We need a front derailleur for the entry-level triple-chainring bikes our frame customers build, about 1,000,000 a year. It clamps on the seat tube, and one unit has to fit both 34.9 and 31.8 mm tubes. The frame is already welded up when it goes on, so it must go round the tube. Many frames have a bottle mount just above the chainrings, so the clamp has to sit below the top of the big ring.

The drivetrain is fixed: 7 or 8 speed chain, 7.3 mm wide, three rings 7 mm apart, big ring 42 to 48 teeth, small ring up to 20 teeth fewer. The middle ring sits 47.5 to 50 mm from the tube's axis, depending on the bike. The 1.2 mm shift cable comes from above on some frames and from below on others, and the same unit should take either. The shifter holds the gear and has 18 mm of cable to give. I don't want more than 80 N of cable pull with no chain on. If the cable snaps, the chain should go to the small ring and stay there.

These bikes live outdoors in rain, mud and road salt, and riders force their shifts: count on 150 N sideways from the chain and over 200 N in the cable. The mechanic should manage with hex keys and a screwdriver, be able to set where the travel ends on both sides, and find those settings unchanged a year later. No rattling, please. Aim for 200 g or less.

---

**Reaching three rings on two chainlines**

With the middle ring at 47.5 mm, the small and large rings sit at 40.5 and 54.5 mm from the tube's axis. At 50 mm they sit at 43 and 57. Each bike needs 14 mm of travel, and the two settings together span 16.5 mm, so both ends must be adjustable.

The cage must stay upright. A single arm would tilt it: to hold the tilt to 5 degrees over 14 mm, the arm would have to be 14 / (2 sin 2.5°) = 160 mm long. I use a parallelogram with 15.5 mm links, leaning 35 degrees inboard at the drawn low stop, where the cage's middle is 43.5 mm out. From -15 to 43 degrees of swing the middle runs from 40.5 to 54.5 mm. From -5 to 51 degrees it runs from 42.4 to 56.7. As drawn, the stops allow 66 degrees, or 16.9 mm.

The links can hang below the clamp or stand above it. The cage's pivots are 17.2 mm above the deck that carries the fixed pivots. Hung the other way, that deck would be 17.2 mm above the cage's pivots, some 20 mm over the top of the big ring, where the bottle mount is. So the links stand above the clamp, and the cage reaches down beside it.

The follower link is a wide U, 60 mm over its ears, so that it resists yaw when the chain pushes the tail. The drive link is a single plate with a long sleeve as its bearing.

**Gripping the tube**

I rate the clamp bolt, an M5, at 5 N m. With a friction factor of 0.25 that is 5 / (0.25 × 0.005) = 4000 N. The bolt sits 26.5 mm from the tube's axis. A plain 2.3 mm sheet ear, 13 mm high, would see 4000 × 6.75 / (13 × 2.3² / 6), over 2300 MPa, so neither half of the clamp can have one.

The swinging half is therefore a solid forging in 42CrMo4, hardened to 38 HRC. Where the ear runs into the band it is about 5.8 mm thick, and with a lever of about 9 mm the same sum gives roughly 500 MPa before the blend's concentration, against a yield near 1080. Forging asks for 5 degrees of draft and a flat parting line at the bolt's height. Bore, hinge knuckle and ear faces are broached afterwards.

The fixed half also carries the pivots, so it is a pressing: C45 sheet, 2.3 mm, with a deck, a half collar, a bolt ear drawn down and two pivot flanges turned up. Its ear needs gussets. The deck runs out over the ear as the upper one. A flange at the collar's foot would be an undercut for the draw, so the lower gusset is a separate 3 mm foot plate, welded on; it is also the hinge's lower cheek. The clamp nut is welded behind the ear. The weldment is hardened, its C45 to 44 HRC, and coated as one.

The bore is 34.9 mm. Two half shims bring it to 31.8: moulded nylon, hooked over the collar, and a 1.5 mm aluminium strip taped into the band. The ears stay 3.2 mm apart on the tube, so the bolt's load goes into the grip.

**Two cable routes, one arm**

The drive link is a bell crank with the cable anchor below its pivot. A cable from above pulls the anchor straight up. A cable from below runs over a moulded guide and down to the same anchor. The guide's groove has a 12.6 mm radius about the pivot, so the cable's centre runs at 13.2 mm, and 66 degrees takes 13.2 × 1.15 = 15.2 mm. From above I estimate 15.7 mm.

The return spring has 7 turns of 1.9 mm wire at 7.2 mm mean radius, about 7.3 N mm per degree, wound 54 degrees at the drawn low stop. The pull from below peaks near the end of the swing at about 850 / 13.2 = 64 N, and the small spring against rattle adds about 5 N. At full swing the wire sees about 1290 MPa, before the coil's curvature is counted. That is high, and thicker wire with more turns has no room between flange and link, so the fatigue life, curvature included, has to be worked out before release.

**Moving the chain and stopping the cage**

The plates stand 13.2 mm apart for a 7.3 mm chain. The inner plate takes the 150 N, so it is 2 mm S355. The outer plate only pushes the chain down under the spring, so it is 1.4 mm DC01, its bending still to be worked out. Folding both from one blank would make the outer plate 2 mm too, 43 % heavier, so I make two pressings joined by three rivets. The inner plate's tail steps 2.2 mm inboard for the slanting chain. One rib on the plate's front part pushes the chain from the middle ring to the large one, and one at the tail lifts it off the small ring. The outer plate's lower edge follows a 48 tooth ring.

A fan on the follower's rear ear meets two M4 screws in a shelf on the cage. The faces are only 3.9 mm from the pivot, so a forced 225 N in the cable, 3 N m on the drive link, puts up to 3000 / 3.9 = 770 N on a screw. Fan and screws are hardened. The nylon cover grips both threads to hold the settings. A small wire spring loads the upper pivot one way against rattle.

**Making and building a million**

Links, cage plates and flange plate come from progressive dies. The follower, drive link and cage plates are carbonitrided. Pins and rivets are cold headed; shoulders keep the pivots free when the tails are riveted. Cover, guide and tube shim are moulded, with draft and few slides. The pinch nut is sintered, since its groove, heel and finger all form along one pressing axis. The black pressings and the return spring get zinc flake, the band gets paint over it, and the cage gets chrome, with stainless rivets and link pin in it. The two M5 cap screws and the E-clips are bought.

The order is:
1. Weld nut and foot plate to the base. Snap in the nylon shim, then rivet the band, with its strip, into the fork.
2. Add the flange plate and rivet the main pin.
3. Build the drive link with sleeve, springs, guide, pinch nut and bolt; slide it on and clip it.
4. Rivet the cage, hang the follower in it, and add cover and limit screws.
5. Offer up the cage, rivet the long pin, press and clip the link pin, and fit the clamp bolt.

**Against the brief**

- Tubes of 34.9 and 31.8 mm, fitted round the frame: met; the band opens 178 degrees. The nylon shim will creep, so on a 31.8 tube the bolt needs tightening again after the first rides. Lasting grip there stays open: the creep has to be measured, or that half made of aluminium too.
- Clamp below the big ring's top: met, by about 15 mm: the cage's edge passes 101 - 85 + 2.5 = 18.5 mm above the deck, and some 3 mm over the teeth.
- Three rings, both chainlines: the travel is met, 14.0 and 14.2 mm. Chain clearance is to be tested, also with a small ring 20 teeth under the big one. On the 47.5 mm line I expect 0.7 mm in bottom gear, with the cage a degree from touching the base. On the middle ring an end cog may graze the cage; if so, the plates must stand wider apart.
- Cable from either side, within 18 mm: met, 15.7 mm at most.
- Pull under 80 N: not shown. About 69 N from below, before friction, leaves 11 N for that and the spring's tolerance; measure both routes, from above at the innermost setting too.
- Back to the small ring if the cable breaks: 39 degrees of preload remain at the innermost setting; to be tested with dirty pivots.
- Forced shifts: to be tested. The inner plate's rear arm relies on its hard case and needs a fatigue test. The screws have under three turns in the shelf, and the main pin's hole has only 2.4 mm of flange above it. All three need their stresses worked out first.
- Clamp strength: to be tested. The hinge rivet and the collar's thin end have little in hand above 4000 N, so 5 N m is the limit. Greased, at a factor of 0.15, the bolt pulls 5 / (0.15 × 0.005) = 6700 N, so both must get stronger or the torque lower.
- Weather, rattle and lasting settings: to be tested; the chrome's nickel is only a barrier.
- Hex keys and screwdriver: met, a 4 mm key for both M5 screws and a screwdriver for the limit screws. The low end can be set in to -15 degrees, the high end from 38 to 66.
- 200 g: missed. I set 190 g as the design goal, but the pieces add up to about 270 g. The solid band alone is 45 g, and the foot plate and gusset add more. That stays open, as the target is yours: even with no band at all the rest comes to 270 - 45 = 225 g, so 200 g would take a lighter, dearer clamp and cage together, which the model doesn't have yet. Will you take 270 g?

design.py (build123d, millimetres) builds the pieces and their assembly, and ends with product, the parts list, where each made piece names the folder of its shop programs. Its other words: bodies: what moves as one, the first standing still; joins: how the copies of a body hold; joints: a tree, each at 0 in the pose drawn; after: joints that move first; holds_by: the pair that keeps a setting, or hand, or load; stops: copies that meet at the end of a range; loops: pins that close a linkage; springs: their two ends; order: each copy with the way it comes from, and how far; show: about six seconds of the product at work; stands: false if it is held, hung or bolted down; mounted: what a wall, door or bench holds; comes_out: pulls right out; part_of: the larger machine; yearly: how many are made in a year; spec: the ratings, loads, sizes and flows of such a product; turn: leaves its place by turning. Part 1 of 2:

FILE: design.py
"""Bicycle front derailleur: top swing, band clamp, dual pull.

x runs inboard, y rearward along the pivots, z up the seat tube. Sizes are taken from the tube's axis and the top of the base's deck.
"""
from math import acos, atan2, cos, degrees, dist, radians, sin, tan

from build123d import *


def polar(r, angle, about=(0, 0)):
    return about[0] + r * cos(radians(angle)), about[1] + r * sin(radians(angle))


def frame(origin, angle):
    """Axes turned by angle about origin: gives a function from their coordinates to the outer ones."""
    return lambda u, v: polar(v, angle + 90, polar(u, angle, origin))


# Clamp
BORE_R, SHIM_R = 34.9 / 2, 31.8 / 2  # the clamp and the shim seat on standard seat tubes, 34.9 and 31.8
BASE_T, BASE_BEND, COLLAR_Z, COLLAR_END, EAR_BLEND = 2.3, 1.2, -15, 190, 4.5
GUSSET_END, GUSSET_Y, GUSSET_R = 26, 24, 3  # the deck runs straight from a round at the flange's end to the bolt ear, as its upper gusset
EAR_ANGLE, BOLT_X, BOLT_Z, EAR_R = 25, 26.5, -9.9, 6.5
HINGE_R, HINGE_EYE, HINGE_BORE, HINGE_HOLE = 21.8, 4.2, 5, 4.2
HINGE = polar(-HINGE_R, EAR_ANGLE)
FOOT_T, FOOT_R, FOOT_BORE, FOOT_NOTCH = 3, 25.5, (0, 0.6, -17.8), (*polar(18.8, 136), 3)  # under the collar; the notch clears the shim's hook
BAND_R, BAND_TIP, BAND_EDGE, BAND_BLEND, BLEND_X = 23.5, 36, 3, 3, 22.9
BAND_DRAFT, SEAT_STOCK = 5, 0.5  # the forged skin rises to its parting line, which is cut off the bolt's seat
BAND_Z, KNUCKLE_Z = (-16.8, -2.5), (COLLAR_Z + 0.4, -3)  # both flanks step in to enter the hinge's fork
EAR_GAP, BAND_EAR_T, BOLT_SLOT, SLOT_OUT = 3.2, 7.3, (7.6, 5.4), 0.6  # the slot lets the band swing on the slack bolt
SEAT_Y, BAND_LIP = -EAR_GAP - BAND_EAR_T, (BORE_R + 1, -EAR_GAP - 1.5, 1.5)  # the bolt's seat, and the round in which the bore runs out
BAND_OVER, BOLT_OVER = 3.3, 2.5  # degrees and travel past shut on the tube, until the ears meet
BAND_AJAR, BOLT_SLACK, CLAMP_BOLT = 3.5, 14.7, 22
CLAMP_NUT, CLAMP_NUT_EDGE, CLAMP_NUT_HOLE = (9.5, 4.5), 1.5, 5.5  # M5 weld nut, centred by the electrode's pin
RING_R, RING_ROOT, RING_TIP, RING_H = 3.75, 1.2, 0.4, 0.5  # its ring projection, in the middle of the land
WINDOW = [frame((0, 0), 131)(r, side) for r, side in ((15, -5), (23.3, -5), (23.3, 5), (15, 5))]
WINDOW_Z, WINDOW_CORNER = -2.4, 1.5
SHIM_ANGLE, SHIM_ARC, SHIM_TOP, SHIM_FOOT = 121, 156, -1.3, -15.3
HOOK_X, HOOK_W, HOOK_T, HOOK_REACH, BARB = -4.8, 3, 1.1, (20.3, 19.5), 0.5  # upper and lower reach
SHIM_POCKET, SHIM_FLOOR = (9.3, 5, 8.6), 0.75  # pitch, width, height
LINER_ARC, LINER_Z, LINER_H, LINER_T, LINER_CORNER = 140, -0.6, 12, 1.5, 1  # the band's shim, which leaves 0.05 for adhesive tape

# Parallelogram, as (x, z), at rest on the low stop
LINK, LEAN, SWING = 15.5, 35, 66  # 16.9 mm of stroke
LONG_PIN, MAIN_PIN = (-27.5, 4.5), (0, 4.5)
CRANK = polar(LINK, 90 - LEAN)
CAGE_PIN, LINK_PIN = (polar(LINK, 90 - LEAN, p) for p in (LONG_PIN, MAIN_PIN))
PIN_BORE, PIVOT_BORE, TAIL_HOLE, PLAY, TIGHT, END_PLAY = 5, 4.5, 3.5, 0.1, 0.05, 0.5  # bores and fits
PLASTIC_PLAY = 0.3

# Stations along the pivots
EAR_Y = -19.2  # rear face of both front ears
FLANGE_Y, FAN_Y, GUIDE_Y, ARM_Y = 22.5, 39.6, 33, 45  # front faces
FLANGE_END, FLANGE_R, FLANGE_CORNER, FRONT_EAR_X = 7.3, 4.2, 1.2, (-33, -23)
FLANGE_TOP = 9.4
SPOT, SPOT_D = (-5.8, 4.5), 1.5  # tooling hole in the flange
PLATE_T, PLATE_BEND, LIP_X, LIP_Z = 1.5, 0.8, (-18, 6.5), FLANGE_TOP + 0.4
FOLLOWER_T, FOLLOWER_BEND, FOLLOWER_EYE, FAN_EYE, WEB_Z = 2, 1.2, 4, 4.4, (2.5, 11)
DRIVE_T, DRIVE_BEND = 2.5, 2
PLATE_Y = FLANGE_Y + BASE_T + PLATE_T  # rear face of the flange plate
DRIVE_Y = ARM_Y - END_PLAY - DRIVE_T  # front face of the drive link
FOLLOWER_Y = EAR_Y + END_PLAY
TICK_Y = -5  # index notch in the follower's top edge
FAN_BORE = 5.5  # both eyes of the follower's rear ear
MAIN_BORE, MAIN_COLLAR, SLEEVE_D, SLEEVE_SEAT, SLEEVE_RIM = 6, (9.5, 1.2), 11.4, 8, (9, 0.6)
CLIP_GROOVE, CLIP_T = 4, 0.7  # E-clip DIN 6799 4

# Cable anchor and guide, from the main pin
ANCHOR_TILT, ANCHOR_OUT, ANCHOR_DOWN, ANCHOR_Y, ANCHOR_R, ANCHOR_HOLE, ANCHOR_NECK = 15, 11.2, 14.7, 32.4, 5.4, 5.3, 9
anchor = frame((0, 0), -ANCHOR_TILT)
NUT_T, NUT_W, NUT_BOSS, NUT_GAP, FINGER_GAP, CABLE_BOLT = 2.5, 11, (8.4, 2.2), 2.4, 0.3, 10
CABLE_D, PINCH_OFF, PINCH_DEEP, HEEL = 1.2, 3.4, 0.4, (1.6, 0.5)  # groove for a 1.2 mm shift cable, and the heel that keeps the nut level on it
PINCH = NUT_GAP - HEEL[1]
GUIDE_T, GUIDE_ARC, GUIDE_EYE, GUIDE_IN, GUIDE_BOSS = 4.6, (-1, -3.5, 20.3), (*polar(0.8, 90 - LEAN, CRANK), 7), (-0.3, -0.3, -9.4), 5.2
GUIDE_POCKET = (-3.3, 10.6, 0.4), (1.8, 10.7, 0.8), (2.7, 12.5, 0.8)
GROOVE_W, GROOVE_DRAFT, GROOVE_EYE, GROOVE_ARC = 1.6, 0.6, 5.4, (0, 0, 12.6)  # a cable from below travels as far as one from above
PEG, PEG_D, POST_D, POST_CORE = (-4.5, 12.8), 6, 7.4, (2.6, 5)

# Springs: wire, mean radius, pitch, place of the first turn
RETURN_WIRE, RETURN_R, RETURN_PITCH, RETURN_Y, RETURN_TURNS = 1.9, 7.2, 1.94, 27.35, 7  # patented wire, grade SH
RATTLE_WIRE, RATTLE_R, RATTLE_PITCH, RATTLE_Y, RATTLE_TURNS = 0.8, 7, 1, 39.4, 2
RATTLE_AT, CROOK_X, CROOK_R = polar(1.2, 20, LINK_PIN), 1.7, 1.6  # the loop lies loosely on the guide's boss
CROOK_RELIEF = 1.5, 18.9, -3  # hollow in the drive link's top edge, from the main pin: it clears the loop's crook with the low screw backed off
RETURN_PRELOAD, RATTLE_PRELOAD = 54, 25  # degrees wound at rest

# Cage; outlines as (y, z)
INNER_X, INNER_T, INNER_BEND, OUTER_T, OUTER_BEND, CAGE_W = -36.9, 2, 1.6, 1.4, 1, 13.2
OUTER_X = INNER_X - CAGE_W - OUTER_T
BIG_RING, MID_RING = (0, -85, -101), (0, -77, -79)  # hollow lower edges: the outer plate's follows 48 teeth, the inner plate's clears a ring 8 teeth under any large one from 42 to 48
BRIDGE_AT, BRIDGE_SLOPE, BRIDGE_L, BRIDGE_SKEW, LEG_H = (-10, 31.5), 17.5, 23.5, (4.5, 2), 12.5
bridge = frame(BRIDGE_AT, BRIDGE_SLOPE)
TAIL_AT, TAIL_SLOPE, TAIL_W, TAIL_RIVET = (81.5, -17), -50, 10, 7
tail = frame(TAIL_AT, TAIL_SLOPE)
SPINE = -30.7, -104.8, 147.3  # centre and radius of the outer plate's top edge, from bridge to tail
STEP_AT, STEP_SLOPE, STEP_W, STEP_ANGLE, STEP_FLAT = (43.3, -2.4), -25, 14, 25, 4  # the inner plate's tail steps inboard for the slanting chain
step = frame(STEP_AT, STEP_SLOPE)
STEP_RUN = (2 * INNER_BEND + INNER_T) * sin(radians(STEP_ANGLE)) + STEP_FLAT * cos(radians(STEP_ANGLE))
STEP = (2 * INNER_BEND + INNER_T) * (1 - cos(radians(STEP_ANGLE))) + STEP_FLAT * sin(radians(STEP_ANGLE))
RIVET_D, RIVET_HOLE, RIVET_SINK, RIVET_HEAD = 3, 3.2, 5.2, (4.6, 1.2)  # countersunk flush with the chain's face
SINK_DEEP = (RIVET_SINK - RIVET_D) / 2
RIVETS = [(INNER_X, *bridge(9.5, -10)), (INNER_X, *bridge(19.5, -11)), (INNER_X + STEP, *tail(-TAIL_RIVET, 0))]
INNER_RIB, TAIL_RIB, OUTER_RIB = ((13, 11.7), -26, 18, 4, 1), ((59.5, -6), -30, 12, 3, 1), ((18, 22.5), -9, 34, 3, 1)  # middle, slope, length, width, height; the first ends ahead of the small ring's chain
NECK_RIB = (34.1, 1.4), -26, 11, 4, 1.8  # stiffens the tail's neck; it stands inboard, away from the chain, and passes under the long pin
OUTER_SLOT = (54, 7.5), -33, 33, 6
ARM_EYE, ARM_BORE, ARM_TOP, EAR_EYE = 5, 6, 23.5, 6.1
ARM_FOOT, TAIL_LOBE = 9, (58.5, -7.5, 10.5)  # the rear arm's root reaches down toward the tail's lobe, where the chain pushes hardest

# Limit screws and cover: across and up from the cage's pivot, leaning outboard
SCREW_TILT, SCREW_OFF, SCREW_L, LOW_TIP, HIGH_TIP = 12, 3.6, 12, 7.9, 6.6  # M4 x 0.7
LOBE_OFF, LOW_LOBE, HIGH_LOBE, LAST_TIP = 3.9, 3, 4.7, 4.6  # the high screw sets the end of the swing from 66 degrees down to 38
GRIP_HOLE, GRIP_Z, GRIP_L, GRIP_MOUTH = 3.55, 15.3, 1.2, 4.3  # the cover's holes are moulded with a waist
SCREW_Y = FAN_Y + FOLLOWER_T / 2
limit = frame(CAGE_PIN, SCREW_TILT)
SHELF_UP, SHELF_HALF, SHELF_L = 13.8, 7, 6.8  # under the cover
TAB_UP, TAB_SPAN, TAB_L, STUD, STUD_D = 8.6, (-13.6, -4.8), 9.1, (-9, -13), 3.4  # under the cover's nose
COVER_WALL, END_WALL, END_DRAFT, COVER_FLARE, COVER_EDGE, STUD_HEAD = 1.8, 1.5, 3.5, 1.2, 2.2, (4.6, 0.8)
# rows: y, outboard edge across and up, ridge across and up, skirt's foot
COVER_NOSE = [(-19.5, -13.8, 12.2, -4.8, 11.4, 8.6), (-13, -12.4, 15.8, -3.8, 15.2, 9.8), (-5, -11.1, 18, -2.6, 18.3, 12),
              (4, -10.6, 20.2, -1, 20.8, 14), (13, -10.2, 22, 0.8, 21.8, 15), (22.5, -10, 22.4, 3.6, 20, 14.4)]
COVER_REAR = [(26.5, -11, 17.6, 5, 19, 13.8), (33, -11.6, 17, 7.2, 17.6, 13.2), (40.5, -12, 16.3, 8, 16.5, 12.6), (48.6, -12.6, 15.6, 7.6, 15.6, 11)]

LIFT = -tail(OUTER_BEND + OUTER_T, -TAIL_W / 2)[1]  # the cage's tail is the lowest point


def across(y):
    """The front view at y: sketches read (x, z), and the normal points forward."""
    return Plane.XZ.offset(-y)


def tangent(a, b):
    """Where the common tangent leaves circle a and meets circle b, and the direction of its outward normal."""
    normal = degrees(atan2(b[1] - a[1], b[0] - a[0]) - acos((a[2] - b[2]) / dist(a[:2], b[:2])))
    return polar(a[2], normal, a), polar(b[2], normal, b), normal


def outline(*corners):
    """A face bounded counter-clockwise by points (x, y) and arcs (centre x, centre y, radius; negative if hollow), joined by tangents."""
    circles = [(*c, 0)[:3] for c in corners]
    runs = [tangent(a, b) for a, b in zip(circles, circles[1:] + circles[:1])]
    edges = []
    for circle, before, after in zip(circles, runs[-1:] + runs[:-1], runs):
        if circle[2]:
            turn = (after[2] - before[2]) % 360 - (360 if circle[2] < 0 else 0)
            edges.append(Edge.make_three_point_arc(before[1], polar(circle[2], before[2] + turn / 2, circle), after[0]))
        edges.append(Edge.make_line(after[0], after[1]))
    return Face(Wire(edges))


def fold(plane, a, b, t, r, up=True, angle=90):
    """A bend on the edge a to b of a panel that stands t thick on plane. Gives the bend, and the flange's plane: x along the edge, y away from it."""
    start, end = plane.from_local_coords(a), plane.from_local_coords(b)
    along, normal, way = (end - start).normalized(), plane.z_dir, 1 if up else -1
    centre = start + normal * (t + r if up else -r)
    axis = Axis(centre, along * -way)
    out = (normal * -way).rotate(Axis((0, 0, 0), axis.direction), angle)
    edge = Face(Wire.make_polygon([start, end, end + normal * t, start + normal * t]))
    return Solid.revolve(edge, angle, axis), Plane(centre + out * (r if up else r + t), along, out * way)


def panel(plane, t, *corners):
    """A flat plate t thick on plane."""
    return Solid.extrude(plane * outline(*corners), plane.z_dir * t)


def lug(width, length, r):
    """The corners of a tab with a rounded end."""
    return (0, 0), (width, 0), (width - r, length - r, r), (r, length - r, r)


def rib(plane, middle, slope, length, width, height, way=1):
    """The form of an embossed guide rib, with walls at 45 degrees."""
    with BuildPart() as form:
        with BuildSketch(plane), Locations(middle):
            RectangleRounded(length + 2 * height, width + 2 * height, width / 3 + height, rotation=slope)
        extrude(amount=way * height, taper=45)
    return form.part


def behind_collar(depth):
    """All that lies behind the collar and bolt ear and under the deck, from depth inside the sheet; x along the ear."""
    with BuildPart() as block:
        with BuildSketch(Plane.XY.offset(-depth)) as plan:
            Polygon((0, depth), (60, depth), (60, 60), (-60, 60), polar(60, COLLAR_END - EAR_ANGLE), polar(9, COLLAR_END - EAR_ANGLE), align=None)
            Circle(BORE_R + depth, mode=Mode.SUBTRACT)
            fillet(plan.vertices().sort_by_distance((BORE_R, 0))[0], EAR_BLEND - depth)
        extrude(amount=COLLAR_Z - 10)
        rim = block.edges().group_by(Axis.Z)[-1]
        fillet([e for e in rim if e.geom_type == GeomType.CIRCLE or abs(e.center().Y - depth) < 0.01], BASE_BEND + BASE_T - depth)
    return block.part


def make_base():
    """Pressed steel: a deck with a half collar and bolt ear drawn down, and the two pivot flanges turned up."""
    ear, along = Plane.XY.rotated((0, 0, EAR_ANGLE)), frame((0, 0), EAR_ANGLE)
    left, right = FRONT_EAR_X
    front, rear, under = EAR_Y + BASE_BEND, FLANGE_Y - BASE_BEND, Plane.XY.offset(-BASE_T)
    heel, shoulder, crest = LONG_PIN[0] - FLANGE_R, LONG_PIN[1] + FLANGE_R - FLANGE_CORNER, FLANGE_TOP - FLANGE_CORNER
    tip_x, tip_r = along(BOLT_X, 0)[0] + 0.7, BOLT_Z - COLLAR_Z
    upright = lambda a, b, z, *more: ((a, BASE_BEND), (b, BASE_BEND), (b - FLANGE_CORNER, z, FLANGE_CORNER), *more, (*LONG_PIN, FLANGE_R))
    with BuildPart() as base:
        add(ear * (behind_collar(0) - behind_collar(BASE_T)))
        add(panel(under, BASE_T, polar(10, COLLAR_END), polar(50, COLLAR_END), (-10, -40)))
        with BuildSketch(Plane.XY.offset(1)):  # the deck, with its tongue and hinge eye
            add(outline((left, front), (right, front), (right + 2.5, -16.3, -2.3), (*HINGE, HINGE_EYE), (-19.3, -3, -1.7), (-10, -0.6), along(40, -5), along(40, BASE_T),
                        along(GUSSET_END, BASE_T), (FLANGE_END + GUSSET_R, rear), (heel, rear), (-31.5, 16.5, -4.5), (-40.5, 9, -15), (left + 8, front + 8, 8)))
        extrude(amount=COLLAR_Z - 5, mode=Mode.INTERSECT)
        with BuildSketch(Plane.XZ):  # the ear's rounded end; its foot is square, so that the seam runs on past the nut
            add(outline((-50, COLLAR_Z), (tip_x + tip_r, COLLAR_Z), (tip_x, BOLT_Z, tip_r), (16, -11.5, 12), (-50, 0.5)))
        extrude(amount=50, both=True, mode=Mode.INTERSECT)
        add(fold(under, (left, front), (right, front), BASE_T, BASE_BEND)[0])
        add(panel(across(EAR_Y), BASE_T, *upright(left, right, shoulder)))  # trimmed in line with the flange
        add(fold(under, (FLANGE_END + GUSSET_R, rear), (heel, rear), BASE_T, BASE_BEND)[0])
        extrude(outline(along(GUSSET_END, BASE_T), (30, 30), (FLANGE_END, 30), (FLANGE_END + GUSSET_R, GUSSET_Y, GUSSET_R)), 5, both=True, mode=Mode.SUBTRACT)
        add(panel(across(FLANGE_Y + BASE_T), BASE_T, *upright(heel, FLANGE_END, crest, (LIP_X[0], crest, FLANGE_CORNER))))
        with BuildSketch(Plane.XY.offset(WINDOW_Z)) as window:  # for the shim's hook
            Polygon(*WINDOW, align=None)
            fillet(window.vertices(), WINDOW_CORNER)
        extrude(amount=3, mode=Mode.SUBTRACT)
        with Locations(HINGE):
            Hole(HINGE_HOLE / 2, BASE_T + 1)
        with Locations(ear.location * Plane.XZ.location * Pos(BOLT_X, BOLT_Z)):
            Hole(CLAMP_NUT_HOLE / 2, BASE_T + 1)
        for y, at, d in ((EAR_Y - BASE_T, LONG_PIN, TAIL_HOLE), (FLANGE_Y, LONG_PIN, PIVOT_BORE), (FLANGE_Y, MAIN_PIN, PIN_BORE), (FLANGE_Y, SPOT, SPOT_D)):
            with Locations(across(y) * Pos(at)):
                Hole(d / 2, BASE_T)
    return base.part


def make_foot_plate():
    """Welded under the collar: the hinge's lower cheek, and the bolt ear's lower gusset."""
    along = frame((0, 0), EAR_ANGLE)
    with BuildPart() as plate:
        with BuildSketch(Plane.XY.offset(COLLAR_Z)) as plan:
            add(outline((*HINGE, HINGE_EYE), FOOT_BORE, (*along(22.5, 4.7), 4), (*along(32.5, 2.2), 1.5), (*along(13, 8), 13), (0, 0, FOOT_R), (*FOOT_NOTCH[:2], 7), (*polar(13, 180), 12.5)))
            with Locations(FOOT_NOTCH[:2]):
                Circle(FOOT_NOTCH[2], mode=Mode.SUBTRACT)
            fillet(plan.vertices().sort_by_distance(FOOT_NOTCH[:2])[:2], 1)
        extrude(amount=-FOOT_T)
        with Locations(HINGE):
            Hole(HINGE_BORE / 2)
    return plate.part


def band_half(upper):
    """All that lies inside the band's forged skin, above or below the parting line; x along the bolt ear, z from the bolt's axis."""
    (low, high), (eye_low, eye_high) = ([z - BOLT_Z for z in pair] for pair in (BAND_Z, KNUCKLE_Z))
    face = SEAT_Y - SEAT_STOCK
    drafted = extrude(outline((-36, 9, 3), (0, 0, BAND_R), (BLEND_X, face - BAND_BLEND, -BAND_BLEND), (45, face + 3, 3), (45, 9, 3)), 10, taper=BAND_DRAFT, mode=Mode.PRIVATE)
    with BuildPart() as half:
        extrude(Plane.XZ * outline((-60, (eye_low + eye_high) / 2, (eye_high - eye_low) / 2), (-18, eye_low - 3, -3), (-11, low + 6, 6), (BAND_TIP - EAR_R, 0, EAR_R),
                                   (-13.5, high - 4, 4), (-16.5, eye_high + 2.2, -2.2)), 30, both=True)
        add(drafted if upper else drafted.mirror(Plane.XY), mode=Mode.INTERSECT)
        skin = half.faces().filter_by(lambda f: abs(f.normal_at().Z) < 0.1 and f.normal_at().Y < -0.2 and f.center().X > -36)
        fillet([e for e in skin.edges() if abs(e.tangent_at(0.1).Z) < 0.99 and abs(e.center().Z) > 0.1], BAND_EDGE)
    return half.part


def band_plan():
    """The band's broached faces: round the knuckle, the bolt's seat, the ear's back and the bore. It passes clear of the skin between."""
    return outline((-HINGE_R, 0, HINGE_EYE), (-26.2, -6, -1.5), (-30, -14), (-30, -30), (BLEND_X - BAND_BLEND, -30), (BLEND_X, SEAT_Y - BAND_BLEND, -BAND_BLEND),
                   (40, SEAT_Y), (40, -EAR_GAP), BAND_LIP, (0, 0, -BORE_R))


def make_band():
    """Solid forging, as shut on the tube, which it meets with its whole width."""
    with BuildPart() as band:
        add([band_half(True), band_half(False)])
        extrude(band_plan(), 10, both=True, mode=Mode.INTERSECT)
        with BuildSketch(across(-EAR_GAP)), Locations((BOLT_X + SLOT_OUT, 0)):
            SlotOverall(*BOLT_SLOT)
        extrude(amount=15, mode=Mode.SUBTRACT)
        with Locations((-HINGE_R, 0)):
            Hole(HINGE_BORE / 2)
    return band.part


def make_shim():
    """The base's half of the 31.8 liner, its middle on +y; two hooks snap over the collar's rims. Both halves come out for a 34.9 tube."""
    hook = lambda y: [(SHIM_R - 2, 0), (y, 0), (y + 0.1, -BARB), (y + 0.5, -BARB), (y + 1.4, 0.4), (y + 1.4, HOOK_T - 0.1), (SHIM_R - 2, HOOK_T + 0.2)]
    with BuildPart() as shim:
        with BuildSketch(Plane.YZ.offset(HOOK_X)):
            Polygon(*[(y, WINDOW_Z + 0.1 + h) for y, h in hook(HOOK_REACH[0])], align=None)
            Polygon(*[(y, COLLAR_Z - 0.1 - h) for y, h in hook(HOOK_REACH[1])[::-1]], align=None)
        extrude(amount=HOOK_W / 2, both=True)
        with BuildSketch(Plane.XZ.rotated((0, 0, 90 - SHIM_ARC / 2))):
            Polygon((SHIM_R - 0.5, SHIM_FOOT + 0.2), (BORE_R, SHIM_FOOT), (BORE_R, SHIM_TOP), (SHIM_R - 0.5, SHIM_TOP - 0.2), align=None)
        revolve(axis=Axis.Z, revolution_arc=SHIM_ARC)
        Hole(SHIM_R)
        with BuildSketch():  # both ends run out thin
            Polygon(polar(SHIM_R - 0.1, 108 - SHIM_ARC / 2), (0, 10), (0, 0), polar(BORE_R - SHIM_FLOOR, 89 - SHIM_ARC / 2), align=None)
            mirror(about=Plane.YZ)
        extrude(amount=2 * SHIM_FOOT, mode=Mode.SUBTRACT)
        with BuildSketch(across(BORE_R)), Locations((0, (SHIM_TOP + SHIM_FOOT) / 2)), GridLocations(SHIM_POCKET[0], 0, 3, 1):
            RectangleRounded(*SHIM_POCKET[1:], 0.8)
        add(extrude(amount=BORE_R, taper=-1, mode=Mode.PRIVATE) & Cylinder(BORE_R - SHIM_FLOOR, 50, mode=Mode.PRIVATE), mode=Mode.SUBTRACT)
    return shim.part

def make_band_shim():
    """The band's half of the liner, its middle on -y: a plain curved strip, which adhesive tape holds in the bore."""
    with BuildPart() as shim:
        with BuildSketch(Plane.XZ.rotated((0, 0, -90 - LINER_ARC / 2))), Locations((SHIM_R + LINER_T / 2, LINER_Z)):
            Rectangle(LINER_T, LINER_H)
        revolve(axis=Axis.Z, revolution_arc=LINER_ARC)
        fillet(shim.edges().sort_by(SortBy.LENGTH)[:4], LINER_CORNER)
    return shim.part


def make_flange_plate():
    """Doubles the base's flange on both fixed pins; its lip covers the flange's top edge."""
    top, foot = LIP_Z - PLATE_BEND, MAIN_PIN[1] - FLANGE_R - 1.5
    plane = across(PLATE_Y)
    with BuildPart() as plate:
        add(panel(plane, PLATE_T, (*LONG_PIN, FLANGE_R), (LIP_X[0], foot + 4, 4), (FLANGE_END - 1, foot + 2, 2), (FLANGE_END - 0.5, top - 1.5, 1.5), (LIP_X[1], top), (LIP_X[0], top)))
        bend, lip = fold(plane, (LIP_X[1], top), (LIP_X[0], top), PLATE_T, PLATE_BEND)
        add(bend)
        add(panel(lip, PLATE_T, *lug(LIP_X[1] - LIP_X[0], BASE_T, 0.8)))
        for at, d in ((LONG_PIN, PIVOT_BORE), (MAIN_PIN, PIN_BORE)):
            with Locations(plane * Pos(at)):
                Hole(d / 2, PLATE_T)
    return plate.part


def make_follower():
    """Wide U link, upright on the long pin's axis. The fan on its rear ear meets the limit screws."""
    edge, (low, high) = -FOLLOWER_EYE, WEB_Z
    reach = FOLLOWER_T + FOLLOWER_BEND
    front, rear = FOLLOWER_Y + reach, FAN_Y - FOLLOWER_BEND
    web = Plane.YZ.offset(edge - reach)
    low_lobe = (*frame((0, LINK), SCREW_TILT + LEAN)(-LOBE_OFF, LOW_TIP - LOW_LOBE), LOW_LOBE)
    high_lobe = (*frame((0, LINK), SCREW_TILT + LEAN - SWING)(LOBE_OFF, HIGH_TIP - HIGH_LOBE), HIGH_LOBE)
    foot = (edge, high), (edge, low), (0, 0, FOLLOWER_EYE)
    with BuildPart() as link:
        add(panel(web, FOLLOWER_T, (front, low), (rear, low), (rear, high), (TICK_Y + 0.6, high), (TICK_Y, high - 0.4), (TICK_Y - 0.6, high), (front, high)))
        add(fold(web, (front, high), (front, low), FOLLOWER_T, FOLLOWER_BEND)[0])
        add(fold(web, (rear, low), (rear, high), FOLLOWER_T, FOLLOWER_BEND)[0])
        add(panel(across(FOLLOWER_Y + FOLLOWER_T), FOLLOWER_T, *foot, (12.3, 6.8, -9), (1, LINK, FOLLOWER_EYE + 1)))
        add(panel(across(FAN_Y + FOLLOWER_T), FOLLOWER_T, *foot, (9, 6.5, -5.5), high_lobe, (0, LINK, FAN_EYE), (-4.2, LINK + 5.7, -2.5), low_lobe, (edge + 0.1, high + 1, -1)))
        for y, d in ((FOLLOWER_Y, PIVOT_BORE), (FAN_Y, FAN_BORE)):
            with Locations(across(y)), Locations((0, 0), (0, LINK)):
                Hole(d / 2, FOLLOWER_T)
    return link.part


def make_drive_link():
    """Bell crank on the main pin: the link pin above, the cable anchor below."""
    plane = across(DRIVE_Y + DRIVE_T)
    low, high = (anchor(ANCHOR_OUT - DRIVE_BEND, v - ANCHOR_DOWN - ANCHOR_R) for v in (0, ANCHOR_NECK))
    reach = DRIVE_Y - DRIVE_BEND - ANCHOR_Y
    with BuildPart() as link:
        add(panel(plane, DRIVE_T, low, high, (*anchor(27, 0), -20), (*CRANK, ARM_EYE + 0.2), CROOK_RELIEF, (*PEG, PEG_D / 2 + DRIVE_T), (-27, -2, -20), (*anchor(4.5, 5 - ANCHOR_DOWN - ANCHOR_R), 5)))
        bend, tab = fold(plane, low, high, DRIVE_T, DRIVE_BEND)
        add(bend)
        add(panel(tab, DRIVE_T, (0, 0), (ANCHOR_NECK, 0), (2 * ANCHOR_R - 1.5, reach - PINCH_OFF - 1, 1.5), (ANCHOR_R, reach, ANCHOR_R), (1.3, reach + ANCHOR_R - 1.3, 1.3)))
        with Locations(tab * Pos(ANCHOR_R, reach)):
            Hole(ANCHOR_HOLE / 2, DRIVE_T)
        for at, d in (((0, 0), SLEEVE_SEAT), (CRANK, PIN_BORE), (PEG, PEG_D)):
            with Locations(plane * Pos(at)):
                Hole(d / 2, DRIVE_T)
    return link.part


def guide_groove(top=35):
    """The cable's groove, open upward and drafted that way."""
    y, eye, arc = GUIDE_Y + GUIDE_T / 2, (*CRANK, GROOVE_EYE), GROOVE_ARC
    half = lambda z: GROOVE_W / 2 + z * tan(radians(GROOVE_DRAFT))
    with BuildPart() as groove:
        add(panel(Plane.YZ.offset(-30), 55, (y - half(-12), -12), (y + half(-12), -12), (y + half(top), top), (y - half(top), top)))
        add(panel(across(GUIDE_Y + GUIDE_T), GUIDE_T, (arc[0] - arc[2] - 0.4, -13), (eye[0] + eye[2] + 0.8, -13), eye, arc), mode=Mode.SUBTRACT)
    return groove.part


def make_guide():
    """Grooved rocker that turns a cable from below round to the anchor. It sits on the link pin, and a peg keys it to the drive link."""
    middle, back = across(GUIDE_Y + GUIDE_T / 2), GUIDE_Y + GUIDE_T
    eye, arc = GUIDE_EYE, GUIDE_ARC
    shape = outline(eye, arc, (arc[0] - arc[2] + 2, arc[1] - 0.5, 2), (-12, arc[1] - 0.5, 2), GUIDE_IN)
    with BuildPart() as guide:
        add(middle * extrude(shape, GUIDE_T / 2, taper=1, mode=Mode.PRIVATE))
        mirror(about=middle)
        with BuildSketch(across(back)):
            with Locations(CRANK):
                Circle(GUIDE_BOSS)
            with Locations(PEG):
                Circle(POST_D / 2)
        extrude(amount=back - DRIVE_Y, taper=1)
        with BuildSketch(across(DRIVE_Y)), Locations(PEG):
            Circle((PEG_D - 2 * PLAY) / 2)
        extrude(amount=-DRIVE_T)
        with BuildSketch(across(DRIVE_Y + DRIVE_T)), Locations(PEG):
            Circle(POST_CORE[0] / 2)
        extrude(amount=POST_CORE[1], taper=1, mode=Mode.SUBTRACT)
        extrude(across(GUIDE_Y) * outline(*GUIDE_POCKET), -1.2, taper=3, mode=Mode.SUBTRACT)
        # horn behind the groove, which fends the cable off the rattle spring
        add(panel(across(back + 1.2), 2.5, (1, 16), (9, 18), (3.5, 23, 0.8)))
        add(guide_groove(), mode=Mode.SUBTRACT)
        # shroud round the clip
        with BuildSketch(Plane(across(GUIDE_Y) * Pos(eye[:2]) * Rot(0, 0, -80) * Rot(90, 0, 0))), Locations((eye[2] - 1.1, 1)):
            Rectangle(2, 2)
        revolve(axis=Axis((eye[0], 0, eye[1]), (0, -1, 0)), revolution_arc=140)
        with Locations(across(GUIDE_Y) * Pos(CRANK)):
            Hole((PIN_BORE + PLAY) / 2)
    return guide.part


def nut_outline():
    """The cable nut seen along its bolt: nose above, finger below and clear of the cable."""
    half, foot, notch = NUT_W / 2, ANCHOR_R + FINGER_GAP + NUT_T, PINCH_OFF - CABLE_D
    return outline((0.6 - half, 0.6 - foot, 0.6), (notch - 0.6, 0.6 - foot, 0.6), (notch + 0.5, -ANCHOR_R, -0.5), (half - 1, 1.6 - ANCHOR_R, 1),
                   (half - 1.5, 3.3, 1.5), (2.7, 6, -1.2), (0, 6.8, 1.4), (-2.7, 6, -1.2), (1.5 - half, 3.3, 1.5))


def make_cable_nut():
    """Sintered pinch plate, tapped M5; z along the bolt from its pinching face. Its finger lies along the anchor's straight edge and stops it turning."""
    with BuildPart() as nut:
        extrude(nut_outline(), -NUT_T)
        finger = split(nut_outline(), Plane.XZ.offset(ANCHOR_R + FINGER_GAP), mode=Mode.PRIVATE)
        extrude(finger, NUT_GAP + DRIVE_T, dir=(0, 0, 1))
        with BuildSketch(), Locations((HEEL[0] / 2 + 0.4 - NUT_W / 2, 0)):
            SlotOverall(7, HEEL[0], rotation=90)
        extrude(amount=HEEL[1], taper=15)
        with BuildSketch(across(0)), Locations((PINCH_OFF, CABLE_D / 2 - PINCH_DEEP)):
            Circle(CABLE_D / 2)
        extrude(amount=10, both=True, mode=Mode.SUBTRACT)
        with BuildSketch(Plane.XY.offset(-NUT_T)):
            Circle(NUT_BOSS[0] / 2)
        extrude(amount=-NUT_BOSS[1])
        Hole(2.5)
    return nut.part


def make_inner_plate():
    """The cage's inner plate, with the front ear, the rear arm and the shelf for the limit screws."""
    t, r = INNER_T, INNER_BEND
    plane, root = Plane.YZ.offset(INNER_X), INNER_X + t + r
    front, rear, foot = EAR_Y + r, ARM_Y - r, LINK_PIN[1] - ARM_EYE
    ear_z, arm_z = (12.9, 18.9), (ARM_FOOT, 25.3)
    lowered, edge = plane.offset(STEP), [step(0, side * STEP_W / 2) for side in (-1, 1)]
    tab = [limit(v, TAB_UP - t - r) for v in TAB_SPAN[::-1]]
    shelf = [limit(v, SHELF_UP - t - r) for v in (SHELF_HALF, -SHELF_HALF)]
    with BuildPart() as plate:
        add(panel(plane, t, (front, ear_z[1]), (front, ear_z[0]), (-5, 11.5, 6), MID_RING, *edge,
                  (rear + 0.3, arm_z[0] - 2.5, -2.5), (rear, arm_z[0]), (rear, arm_z[1]), (14, 24.5, 8), (-8, 19.5, 8)))
        # the stepped tail; its rib lifts the chain off the small ring
        bend, ramp = fold(plane, *edge, t, r, angle=STEP_ANGLE)
        add(bend)
        add(panel(ramp, t, (0, 0), (STEP_W, 0), (STEP_W, STEP_FLAT), (0, STEP_FLAT)))
        add(fold(ramp, (STEP_W, STEP_FLAT), (0, STEP_FLAT), t, r, angle=STEP_ANGLE)[0])
        add(panel(lowered, t, step(STEP_RUN, STEP_W / 2), step(STEP_RUN, -STEP_W / 2), TAIL_LOBE, (*RIVETS[2][1:], 5.5), TAIL_LOBE))
        for face, form in ((plane, INNER_RIB), (lowered, TAIL_RIB)):
            add(rib(face, *form, way=-1))
            add(rib(face.offset(t), *form, way=-1), mode=Mode.SUBTRACT)
        add(rib(plane.offset(t), *NECK_RIB))
        add(rib(plane, *NECK_RIB), mode=Mode.SUBTRACT)
        # front ear, and the tab that carries the cover's nose
        add(fold(plane, (front, ear_z[1]), (front, ear_z[0]), t, r)[0])
        add(panel(across(EAR_Y), t, (root, ear_z[1]), (root, ear_z[0]), (-27, ear_z[0] - 6, -6), (*CAGE_PIN, EAR_EYE), *tab))
        bend, top = fold(across(EAR_Y), *tab, t, r, up=False)
        add(bend)
        add(panel(top, t, *lug(TAB_SPAN[1] - TAB_SPAN[0], TAB_L, 2)))
        with Locations(top * Pos(TAB_SPAN[1] - STUD[0], STUD[1] - front)):
            Hole(STUD_D / 2, t)
        # rear arm, and the shelf, tapped M4
        add(fold(plane, (rear, arm_z[0]), (rear, arm_z[1]), t, r)[0])
        add(panel(across(ARM_Y + t), t, (root, arm_z[1]), (root, arm_z[0]), (-21, foot - 9, -9), (*LINK_PIN, ARM_EYE), (3, ARM_TOP - 12, 12), (-8.8, ARM_TOP + 4, -4), *shelf))
        bend, top = fold(across(ARM_Y + t), *shelf, t, r)
        add(bend)
        add(panel(top, t, *lug(2 * SHELF_HALF, SHELF_L, 2)))
        with Locations(top * Pos(SHELF_HALF, rear - SCREW_Y)), GridLocations(2 * SCREW_OFF, 0, 2, 1):
            Hole(2, t)
        for y, at, d in ((EAR_Y, CAGE_PIN, TAIL_HOLE), (ARM_Y, CAGE_PIN, TAIL_HOLE), (ARM_Y, LINK_PIN, ARM_BORE)):
            with Locations(across(y) * Pos(at)):
                Hole(d / 2, t)
        with Locations(*[Plane(at, z_dir=(-1, 0, 0)) for at in RIVETS]):
            CounterSinkHole(RIVET_HOLE / 2, RIVET_SINK / 2, t, 90)
    return plate.part


def make_outer_plate():
    """The cage's outer plate. Its top bridge and tail bridge reach round the inner plate and are riveted to it."""
    t, r = OUTER_T, OUTER_BEND
    plane, span = Plane.YZ.offset(OUTER_X), CAGE_W + INNER_T - 2 * r
    top = bridge(BRIDGE_L, -t - r), bridge(0, -t - r)
    end = tail(0, -TAIL_W / 2), tail(0, TAIL_W / 2)
    far = (BRIDGE_L - BRIDGE_SKEW[0], span), (-BRIDGE_SKEW[1], span)
    with BuildPart() as plate:
        add(panel(plane, t, *end, SPINE, *top, (-7, 26.5, 2), (-7.3, 20.2, -3), (0.8, 19.7, 3.5), BIG_RING))
        add(rib(plane.offset(t), *OUTER_RIB))
        add(rib(plane, *OUTER_RIB), mode=Mode.SUBTRACT)
        with BuildSketch(plane), Locations(OUTER_SLOT[0]):
            SlotOverall(*OUTER_SLOT[2:], rotation=OUTER_SLOT[1])
        extrude(amount=t, mode=Mode.SUBTRACT)
        bend, deck = fold(plane, *top, t, r)
        add(bend)
        add(panel(deck, t, (0, 0), (BRIDGE_L, 0), *far, (-8.5, 5.6, -9.7)))
        bend, leg = fold(deck, *far, t, r, up=False)
        add(bend)
        add(panel(leg, t, *lug(far[0][0] - far[1][0], LEG_H, 3)))
        bend, deck = fold(plane, *end, t, r)
        add(bend)
        add(panel(deck, t, (0, 0), (TAIL_W, 0), (TAIL_W, span + STEP), (0, span + STEP)))
        bend, leg = fold(deck, (TAIL_W, span + STEP), (0, span + STEP), t, r, up=False)
        add(bend)
        add(panel(leg, t, (0, 0), (TAIL_W, 0), (TAIL_W / 2, TAIL_RIVET, TAIL_W / 2)))
        with Locations(*[Plane(at, z_dir=(1, 0, 0)).offset(INNER_T) for at in RIVETS]):
            Hole(RIVET_HOLE / 2, t)
    return plate.part


def cover_section(y, x0, z0, x1, z1, foot, wall):
    """The cover's outside (wall 0) or the room under it, at one row."""
    edge, past = max(COVER_EDGE - wall, 0.6), 2 * bool(wall)
    slope = (z1 - z0) / (x1 - x0)
    corners = (x0 - past, foot - past), (x1 + COVER_FLARE - wall, foot - past), (x1 - wall - edge, z1 - wall - edge * (1 + slope), edge), (x0 - past, z0 - wall - past * slope)
    return across(y) * outline(*corners)


def cover_body(wall):
    """Nose, step and screw block, lofted through their rows."""
    with BuildPart() as body:
        for rows in (COVER_NOSE, [COVER_NOSE[-1], COVER_REAR[0]], COVER_REAR):
            loft([cover_section(*row, wall) for row in rows])
    return body.part


def make_cover(fitted=True):
    """Arched shell over the cage's ears; z along the limit screws, which it grips."""
    with BuildPart() as cover:
        add(cover_body(0))
        add(between_ends(0), mode=Mode.INTERSECT)
        add(cover_body(COVER_WALL) & between_ends(END_WALL), mode=Mode.SUBTRACT)
        with BuildSketch(Plane.XY.offset(SHELF_UP)), Locations((0, SCREW_Y + 1)):  # pad on the shelf
            RectangleRounded(2 * SHELF_HALF, 9, 1)
        extrude(amount=1.6)
        with BuildSketch(Plane.XY.offset(SHELF_UP)), Locations((0, SCREW_Y + 1)):  # room for the shelf
            Rectangle(2 * (SHELF_HALF + PLASTIC_PLAY), 2 * (ARM_Y + INNER_T + PLASTIC_PLAY - SCREW_Y - 1))
        extrude(amount=-5, mode=Mode.SUBTRACT)
        with Locations((0, SCREW_Y, 0)), GridLocations(2 * SCREW_OFF, 0, 2, 1):
            Hole((4 - TIGHT if fitted else GRIP_HOLE) / 2)  # the screws press their own thread in, which locks them; drawn plain
            if not fitted:
                with Locations((0, 0, GRIP_Z - GRIP_L / 2 - 1), (0, 0, GRIP_Z + GRIP_L / 2 + 1)):
                    Cylinder(GRIP_MOUTH / 2, 2, mode=Mode.SUBTRACT)
        # stud, heat staked under the cage's front tab
        with BuildSketch(Plane.XY.offset(TAB_UP)), Locations(STUD):
            Circle(STUD_D / 2 + 0.4)
        add(extrude(amount=8, taper=-1, mode=Mode.PRIVATE) & cover_body(COVER_WALL / 2))
        d, (head_d, head_h) = STUD_D - END_PLAY, STUD_HEAD
        with Locations((*STUD, TAB_UP)):
            Cylinder(d / 2, INNER_T + (0 if fitted else head_h * (head_d / d) ** 2), align=(Align.CENTER, Align.CENTER, Align.MAX))
        if fitted:
            with Locations((*STUD, TAB_UP - INNER_T)):
                Cylinder(head_d / 2, head_h, align=(Align.CENTER, Align.CENTER, Align.MAX))
    return cover.part


def between_ends(inset):
    """What lies between the cover's two end walls, which lean for draft: their outsides, or inset their insides."""
    lean = lambda row, z, way: (row[0] + way * (inset + (z - row[-1] + 0.2) * tan(radians(END_DRAFT))), z)
    nose, rear = COVER_NOSE[0], COVER_REAR[-1]
    return panel(Plane.YZ.offset(-50), 100, lean(nose, 0, 1), lean(rear, 0, -1), lean(rear, 25, -1), lean(nose, 25, 1))


def stepped(head, *steps, edge=0.4):
    """A headed pin, its bearing face on z = 0 and its shank toward -z; head and steps as (diameter, length)."""
    with BuildPart() as pin:
        Cylinder(head[0] / 2, head[1], align=(Align.CENTER, Align.CENTER, Align.MIN))
        fillet(pin.edges().sort_by(Axis.Z)[-1], edge)
        z = 0
        for d, length in steps:
            with Locations((0, 0, z)):
                Cylinder(d / 2, length, align=(Align.CENTER, Align.CENTER, Align.MAX))
            z -= length
        chamfer(pin.edges().sort_by(Axis.Z)[0], 0.3)
    return pin.part


# Rivets: head, any shoulders, the tail in its hole, the head that is riveted on it
RIVETED = (5, 1)
HINGE_RIVET = (7.5, 1.2), (HINGE_BORE - PLAY, FOOT_T - COLLAR_Z - BASE_T), (HINGE_HOLE - PLAY, BASE_T), (5.8, 1.2)
LONG_RIVET = (7.5, 1.3), (FAN_BORE - PLAY, FAN_Y + FOLLOWER_T - PLATE_Y), (PIVOT_BORE - PLAY, PLATE_Y + END_PLAY - EAR_Y), (TAIL_HOLE - PLAY, BASE_T), RIVETED
FRONT_RIVET = (6, 1.3), (PIVOT_BORE - PLAY, FOLLOWER_T + 2 * END_PLAY), (TAIL_HOLE - PLAY, INNER_T), (5.4, 1.2)
REAR_RIVET = (6, 1.3), (TAIL_HOLE - PLAY, ARM_Y + INNER_T - FAN_Y + END_PLAY), RIVETED
# Clipped pins: head, fixed and running steps, groove, tip. The main pin's head is riveted on, and draws its collar tight; the link pin's seat is knurled.
GROOVE = (CLIP_GROOVE, CLIP_T + 0.05)
CLIP_Y = DRIVE_Y + DRIVE_T + SLEEVE_RIM[1] + END_PLAY / 2
MAIN_STEPS = ((7, 1.2), (PIN_BORE - PLAY, BASE_T + PLATE_T), MAIN_COLLAR,
              (MAIN_BORE - PLAY, CLIP_Y - PLATE_Y - MAIN_COLLAR[1]), GROOVE, (PIN_BORE - PLAY, 1.5))
LINK_STEPS = (7.5, 1.2), (ARM_BORE - PLAY, INNER_T + 2 * END_PLAY), (PIN_BORE + TIGHT, DRIVE_T), (PIN_BORE - PLAY, DRIVE_Y - GUIDE_Y + PLASTIC_PLAY), GROOVE, (PIN_BORE - PLAY, 2)
SPACER = (8.5, ARM_Y - FAN_Y - FOLLOWER_T - END_PLAY), (FAN_BORE - PLAY, FOLLOWER_T + 2 * END_PLAY)
SLEEVE_L = DRIVE_Y - PLATE_Y - MAIN_COLLAR[1] - END_PLAY / 2
SCREW_HEAD, SCREW_EDGE, RECESS = (5.5, 2.2), 1.2, (3, 0.9, 1.4)


def make_hinge_rivet():
    return stepped(*HINGE_RIVET)


def make_long_pin():
    return stepped(*LONG_RIVET)


def make_front_rivet():
    return stepped(*FRONT_RIVET)


def make_rear_rivet():
    return stepped(*REAR_RIVET)


def make_main_pin():
    return stepped(*MAIN_STEPS)


def make_link_pin():
    return stepped(*LINK_STEPS)

def make_sleeve(riveted=True):
    """The drive link's long bearing, and the return spring's arbor. Its end is riveted over the link."""
    seat, (rim_d, rim_h) = SLEEVE_SEAT - PLAY, SLEEVE_RIM
    spare = rim_h * (rim_d ** 2 - MAIN_BORE ** 2) / (seat ** 2 - MAIN_BORE ** 2)
    with BuildPart() as sleeve:
        add(stepped((SLEEVE_D, SLEEVE_L), *([(seat, DRIVE_T), SLEEVE_RIM] if riveted else [(seat, DRIVE_T + spare)])))
        Hole(MAIN_BORE / 2)
    return sleeve.part


def make_spacer():
    """Riveted tight to the cage's arm; the follower's fan turns on its nose."""
    with BuildPart() as spacer:
        add(stepped(*SPACER))
        Hole(TAIL_HOLE / 2)
    return spacer.part


def make_limit_screw():
    """M4, with a small pan head, cross recess and slot."""
    across_recess, width, depth = RECESS
    with BuildPart() as screw:
        add(stepped(SCREW_HEAD, (4, SCREW_L), edge=SCREW_EDGE))
        with BuildSketch(Plane.XY.offset(SCREW_HEAD[1])):
            Rectangle(across_recess, width)
            Rectangle(width, across_recess)
        extrude(amount=-depth, mode=Mode.SUBTRACT)
        with Locations((0, 0, SCREW_HEAD[1])):
            Box(SCREW_HEAD[0] + 1, width, depth, mode=Mode.SUBTRACT)
    return screw.part


def coil(first, last, radius, pitch, turns, y):
    """A torsion spring's path from tip to tip, counter-clockwise from the front, so that an outward shift winds it tighter."""
    _, start, a = tangent((*first, 0), (0, 0, radius))
    b = tangent((0, 0, radius), (*last, 0))[2]
    turns += ((b - a + 180) % 360 - 180) / 360
    helix = Plane((0, y, 0), (start[0], 0, start[1]), (0, 1, 0)) * Edge.make_helix(pitch, turns * pitch, radius, lefthand=True)
    return [Edge.make_line((first[0], y, first[1]), helix @ 0), helix, Edge.make_line(helix @ 1, (last[0], y + turns * pitch, last[1]))]


def wire(path, d):
    """Round wire along the edges of path."""
    with BuildPart() as piece:
        with BuildSketch(Plane(path[0] @ 0, z_dir=path[0] % 0)):
            Circle(d / 2)
        sweep(path=Wire([e.trim(i / n, (i + 1) / n) for e in path for n in [1 + int(e.length / 20)] for i in range(n)]))
    return piece.part


def return_path():
    """One leg bears on the long pin, the other on the top edge of the cable anchor."""
    pin = (LONG_PIN[0] - MAIN_PIN[0], 0, -(FAN_BORE - PLAY + RETURN_WIRE) / 2)
    on_pin, _, a = tangent(pin, (0, 0, RETURN_R))
    _, on_tab, b = tangent((0, 0, RETURN_R), (*anchor(ANCHOR_OUT + DRIVE_T - 0.3, ANCHOR_NECK - ANCHOR_R - ANCHOR_DOWN), -RETURN_WIRE / 2))
    return coil(polar(1.5, a - 90, on_pin), polar(0.8, b + 90, on_tab), RETURN_R, RETURN_PITCH, RETURN_TURNS, RETURN_Y)


def make_return_spring():
    return wire(return_path(), RETURN_WIRE)


def rattle_path():
    """One leg hooks over the cage's arm, the other bears under the guide's post."""
    x, z = RATTLE_AT
    post = MAIN_PIN[0] + PEG[0] - x, MAIN_PIN[1] + PEG[1] - z, -(POST_D + RATTLE_WIRE) / 2
    _, on_post, b = tangent((0, 0, RATTLE_R), post)
    leg, *rest = coil((CROOK_X - x, ARM_TOP + RATTLE_WIRE / 2 - z), polar(2, b + 90, on_post), RATTLE_R, RATTLE_PITCH, RATTLE_TURNS, RATTLE_Y)
    over = leg @ 0 + Vector(0, ARM_Y + INNER_T + CROOK_R - RATTLE_Y, 0)
    return [*FilletPolyline(over - Vector(0, 0, 3.2), over, leg @ 0, leg @ 1, radius=CROOK_R).edges(), *rest]


def make_rattle_spring():
    return wire(rattle_path(), RATTLE_WIRE)


def make_cap_screw(length):
    """ISO 4762 M5."""
    with BuildPart() as screw:
        add(stepped((8.5, 5), (5, length), edge=0.9))
        with BuildSketch(Plane.XY.offset(5)):
            RegularPolygon(2, 6, major_radius=False)
        extrude(amount=-2.75, mode=Mode.SUBTRACT)
    return screw.part


def ring_section():
    """(r, z) of the clamp nut's weld projection."""
    return (RING_R - RING_ROOT / 2, 0), (RING_R - RING_TIP / 2, -RING_H), (RING_R + RING_TIP / 2, -RING_H), (RING_R + RING_ROOT / 2, 0)


def make_clamp_nut():
    """Tapped M5, its land on z = 0."""
    with BuildPart() as nut:
        Cylinder(CLAMP_NUT[0] / 2, CLAMP_NUT[1], align=(Align.CENTER, Align.CENTER, Align.MIN))
        fillet(nut.edges().sort_by(Axis.Z)[-1], CLAMP_NUT_EDGE)
        with BuildSketch(Plane.XZ):  # drawn as headed; in welding it melts down, and the land seats on the base's ear
            Polygon(*ring_section(), align=None)
        revolve(axis=Axis.Z)
        Hole(2.5)
    return nut.part


def make_clip():
    """DIN 6799 4, open toward +x."""
    with BuildPart() as clip:
        with BuildSketch():
            Circle(4.5)
            Circle(CLIP_GROOVE / 2, mode=Mode.SUBTRACT)
            Polygon((0, -1.6), (2, -1.7), (5, -3), (5, 3), (2, 1.7), (0, 1.6), align=None, mode=Mode.SUBTRACT)
        extrude(amount=CLIP_T)
    return clip.part


def make_cage_rivet(riveted=True):
    """Countersunk head above z = 0. A flat bar in the cage backs the heads while the tails are riveted from outside."""
    grip, (d, h) = INNER_T + OUTER_T - SINK_DEEP, RIVET_HEAD
    with BuildPart() as rivet:
        Cone(RIVET_D / 2, RIVET_SINK / 2, SINK_DEEP, align=(Align.CENTER, Align.CENTER, Align.MIN))
        Cylinder(RIVET_D / 2, grip + (0 if riveted else h * (d / RIVET_D) ** 2), align=(Align.CENTER, Align.CENTER, Align.MAX))
        if riveted:
            with Locations((0, 0, -grip)):
                Cylinder(d / 2, h, align=(Align.CENTER, Align.CENTER, Align.MAX))
            fillet(rivet.edges().sort_by(Axis.Z)[0], 0.5)
    return rivet.part


def spot(xz, y):
    """A point of the front view at y, in the assembly."""
    return [xz[0], y, xz[1] + LIFT]


DECK = Pos(0, 0, LIFT)
EAR = DECK * Rot(0, 0, EAR_ANGLE)
MAIN, RATTLE = Pos(spot(MAIN_PIN, 0)), Pos(spot(RATTLE_AT, 0))
LIMIT = Pos(spot(CAGE_PIN, 0)) * Rot(0, -SCREW_TILT, 0)
ANCHOR = MAIN * Rot(0, ANCHOR_TILT, 0) * Plane.YZ.location * Pos(ANCHOR_Y, -ANCHOR_DOWN, ANCHOR_OUT)
BAND = EAR * Pos(-HINGE_R, 0, BOLT_Z) * Rot(0, 0, -BAND_AJAR) * Pos(HINGE_R, 0)
FORWARD, REARWARD = Rot(90, 0, 0), Rot(-90, 0, 0)  # the way that a pin's head looks

if __name__ == "__main__":
    screw, clip, rivet = make_limit_screw(), make_clip(), make_cage_rivet()
    assembly = Compound(children=[
        DECK * make_base(),  # Base-1
        DECK * make_foot_plate(),  # Foot plate-1
        BAND * make_band(),  # Band-1
        BAND * make_band_shim(),  # Band shim-1
        DECK * Pos(*HINGE, -BASE_T - HINGE_RIVET[1][1]) * Rot(180, 0, 0) * make_hinge_rivet(),  # Hinge rivet-1
        EAR * Pos(BOLT_X, BASE_T + RING_H, BOLT_Z) * REARWARD * make_clamp_nut(),  # Clamp nut-1
        EAR * Pos(BOLT_X, -BOLT_SLACK, BOLT_Z) * FORWARD * make_cap_screw(CLAMP_BOLT),  # Clamp bolt-1
        DECK * Rot(0, 0, SHIM_ANGLE - 90) * make_shim(),  # Shim-1
        DECK * make_flange_plate(),  # Flange plate-1
        Pos(spot(LONG_PIN, FAN_Y + FOLLOWER_T + END_PLAY)) * REARWARD * make_long_pin(),  # Long pin-1
        Pos(spot(MAIN_PIN, FLANGE_Y)) * FORWARD * make_main_pin(),  # Main pin-1
        Pos(spot(MAIN_PIN, CLIP_Y + 0.02)) * REARWARD * clip,  # Clip-1
        Pos(spot(LONG_PIN, 0)) * Rot(0, LEAN, 0) * make_follower(),  # Follower link-1
        MAIN * make_drive_link(),  # Drive link-1
        Pos(spot(MAIN_PIN, DRIVE_Y)) * FORWARD * make_sleeve(),  # Sleeve-1
        MAIN * make_guide(),  # Cable guide-1
        MAIN * make_return_spring(),  # Return spring-1
        RATTLE * make_rattle_spring(),  # Rattle spring-1
        ANCHOR * Pos(0, 0, DRIVE_T) * make_cap_screw(CABLE_BOLT),  # Cable bolt-1
        ANCHOR * Pos(0, 0, -NUT_GAP) * make_cable_nut(),  # Cable nut-1
        DECK * make_inner_plate(),  # Inner plate-1
        DECK * make_outer_plate(),  # Outer plate-1
        *[DECK * Pos(at) * Pos(SINK_DEEP, 0) * Rot(0, -90, 0) * rivet for at in RIVETS],  # Cage rivet
        Pos(spot(CAGE_PIN, FOLLOWER_Y + FOLLOWER_T + END_PLAY)) * REARWARD * make_front_rivet(),  # Front pivot rivet-1
        Pos(spot(CAGE_PIN, FAN_Y - END_PLAY)) * FORWARD * make_rear_rivet(),  # Rear pivot rivet-1
        Pos(spot(CAGE_PIN, ARM_Y - SPACER[0][1])) * REARWARD * make_spacer(),  # Spacer-1
        Pos(spot(LINK_PIN, ARM_Y + INNER_T + END_PLAY)) * REARWARD * make_link_pin(),  # Link pin-1
        Pos(spot(LINK_PIN, GUIDE_Y - PLASTIC_PLAY - 0.02)) * FORWARD * clip,  # Clip-2
        LIMIT * make_cover(),  # Cover-1
        LIMIT * Pos(-SCREW_OFF, SCREW_Y, LOW_TIP + SCREW_L) * Rot(0, 0, 110) * screw,  # Limit screw-1
        LIMIT * Pos(SCREW_OFF, SCREW_Y, HIGH_TIP + SCREW_L) * Rot(0, 0, 70) * screw,  # Limit screw-2
    ])


def made(name, material, finish, **more):
    return {name: {"folder": name.lower().replace(" ", "_"), "material": material, "finish": finish, **more}}


def place(where, *point):
    return list((where * Pos(*point)).position)


def way(where, *direction):
    return list((where * Pos(*direction)).position - where.position)


FORE, AFT, CAGE_RIVETS = [0, -1, 0], [0, 1, 0], ["Cage rivet-1", "Cage rivet-2", "Cage rivet-3"]
SHEET, STRONG_SHEET, WIRE, PIN_WIRE, BLACK, ZINC = "steel DC01", "structural steel S355", "cold-heading steel C10C", "bolt steel 23MnB4", "black zinc flake", "zinc steel"
RIVET_WIRE, STAINLESS = "stainless steel 304", "stainless steel"  # soft heading wire, for the rivets and the pin in the chromed cage
product = {
    "name": "Bicycle front derailleur",
    "yearly": 1000000,
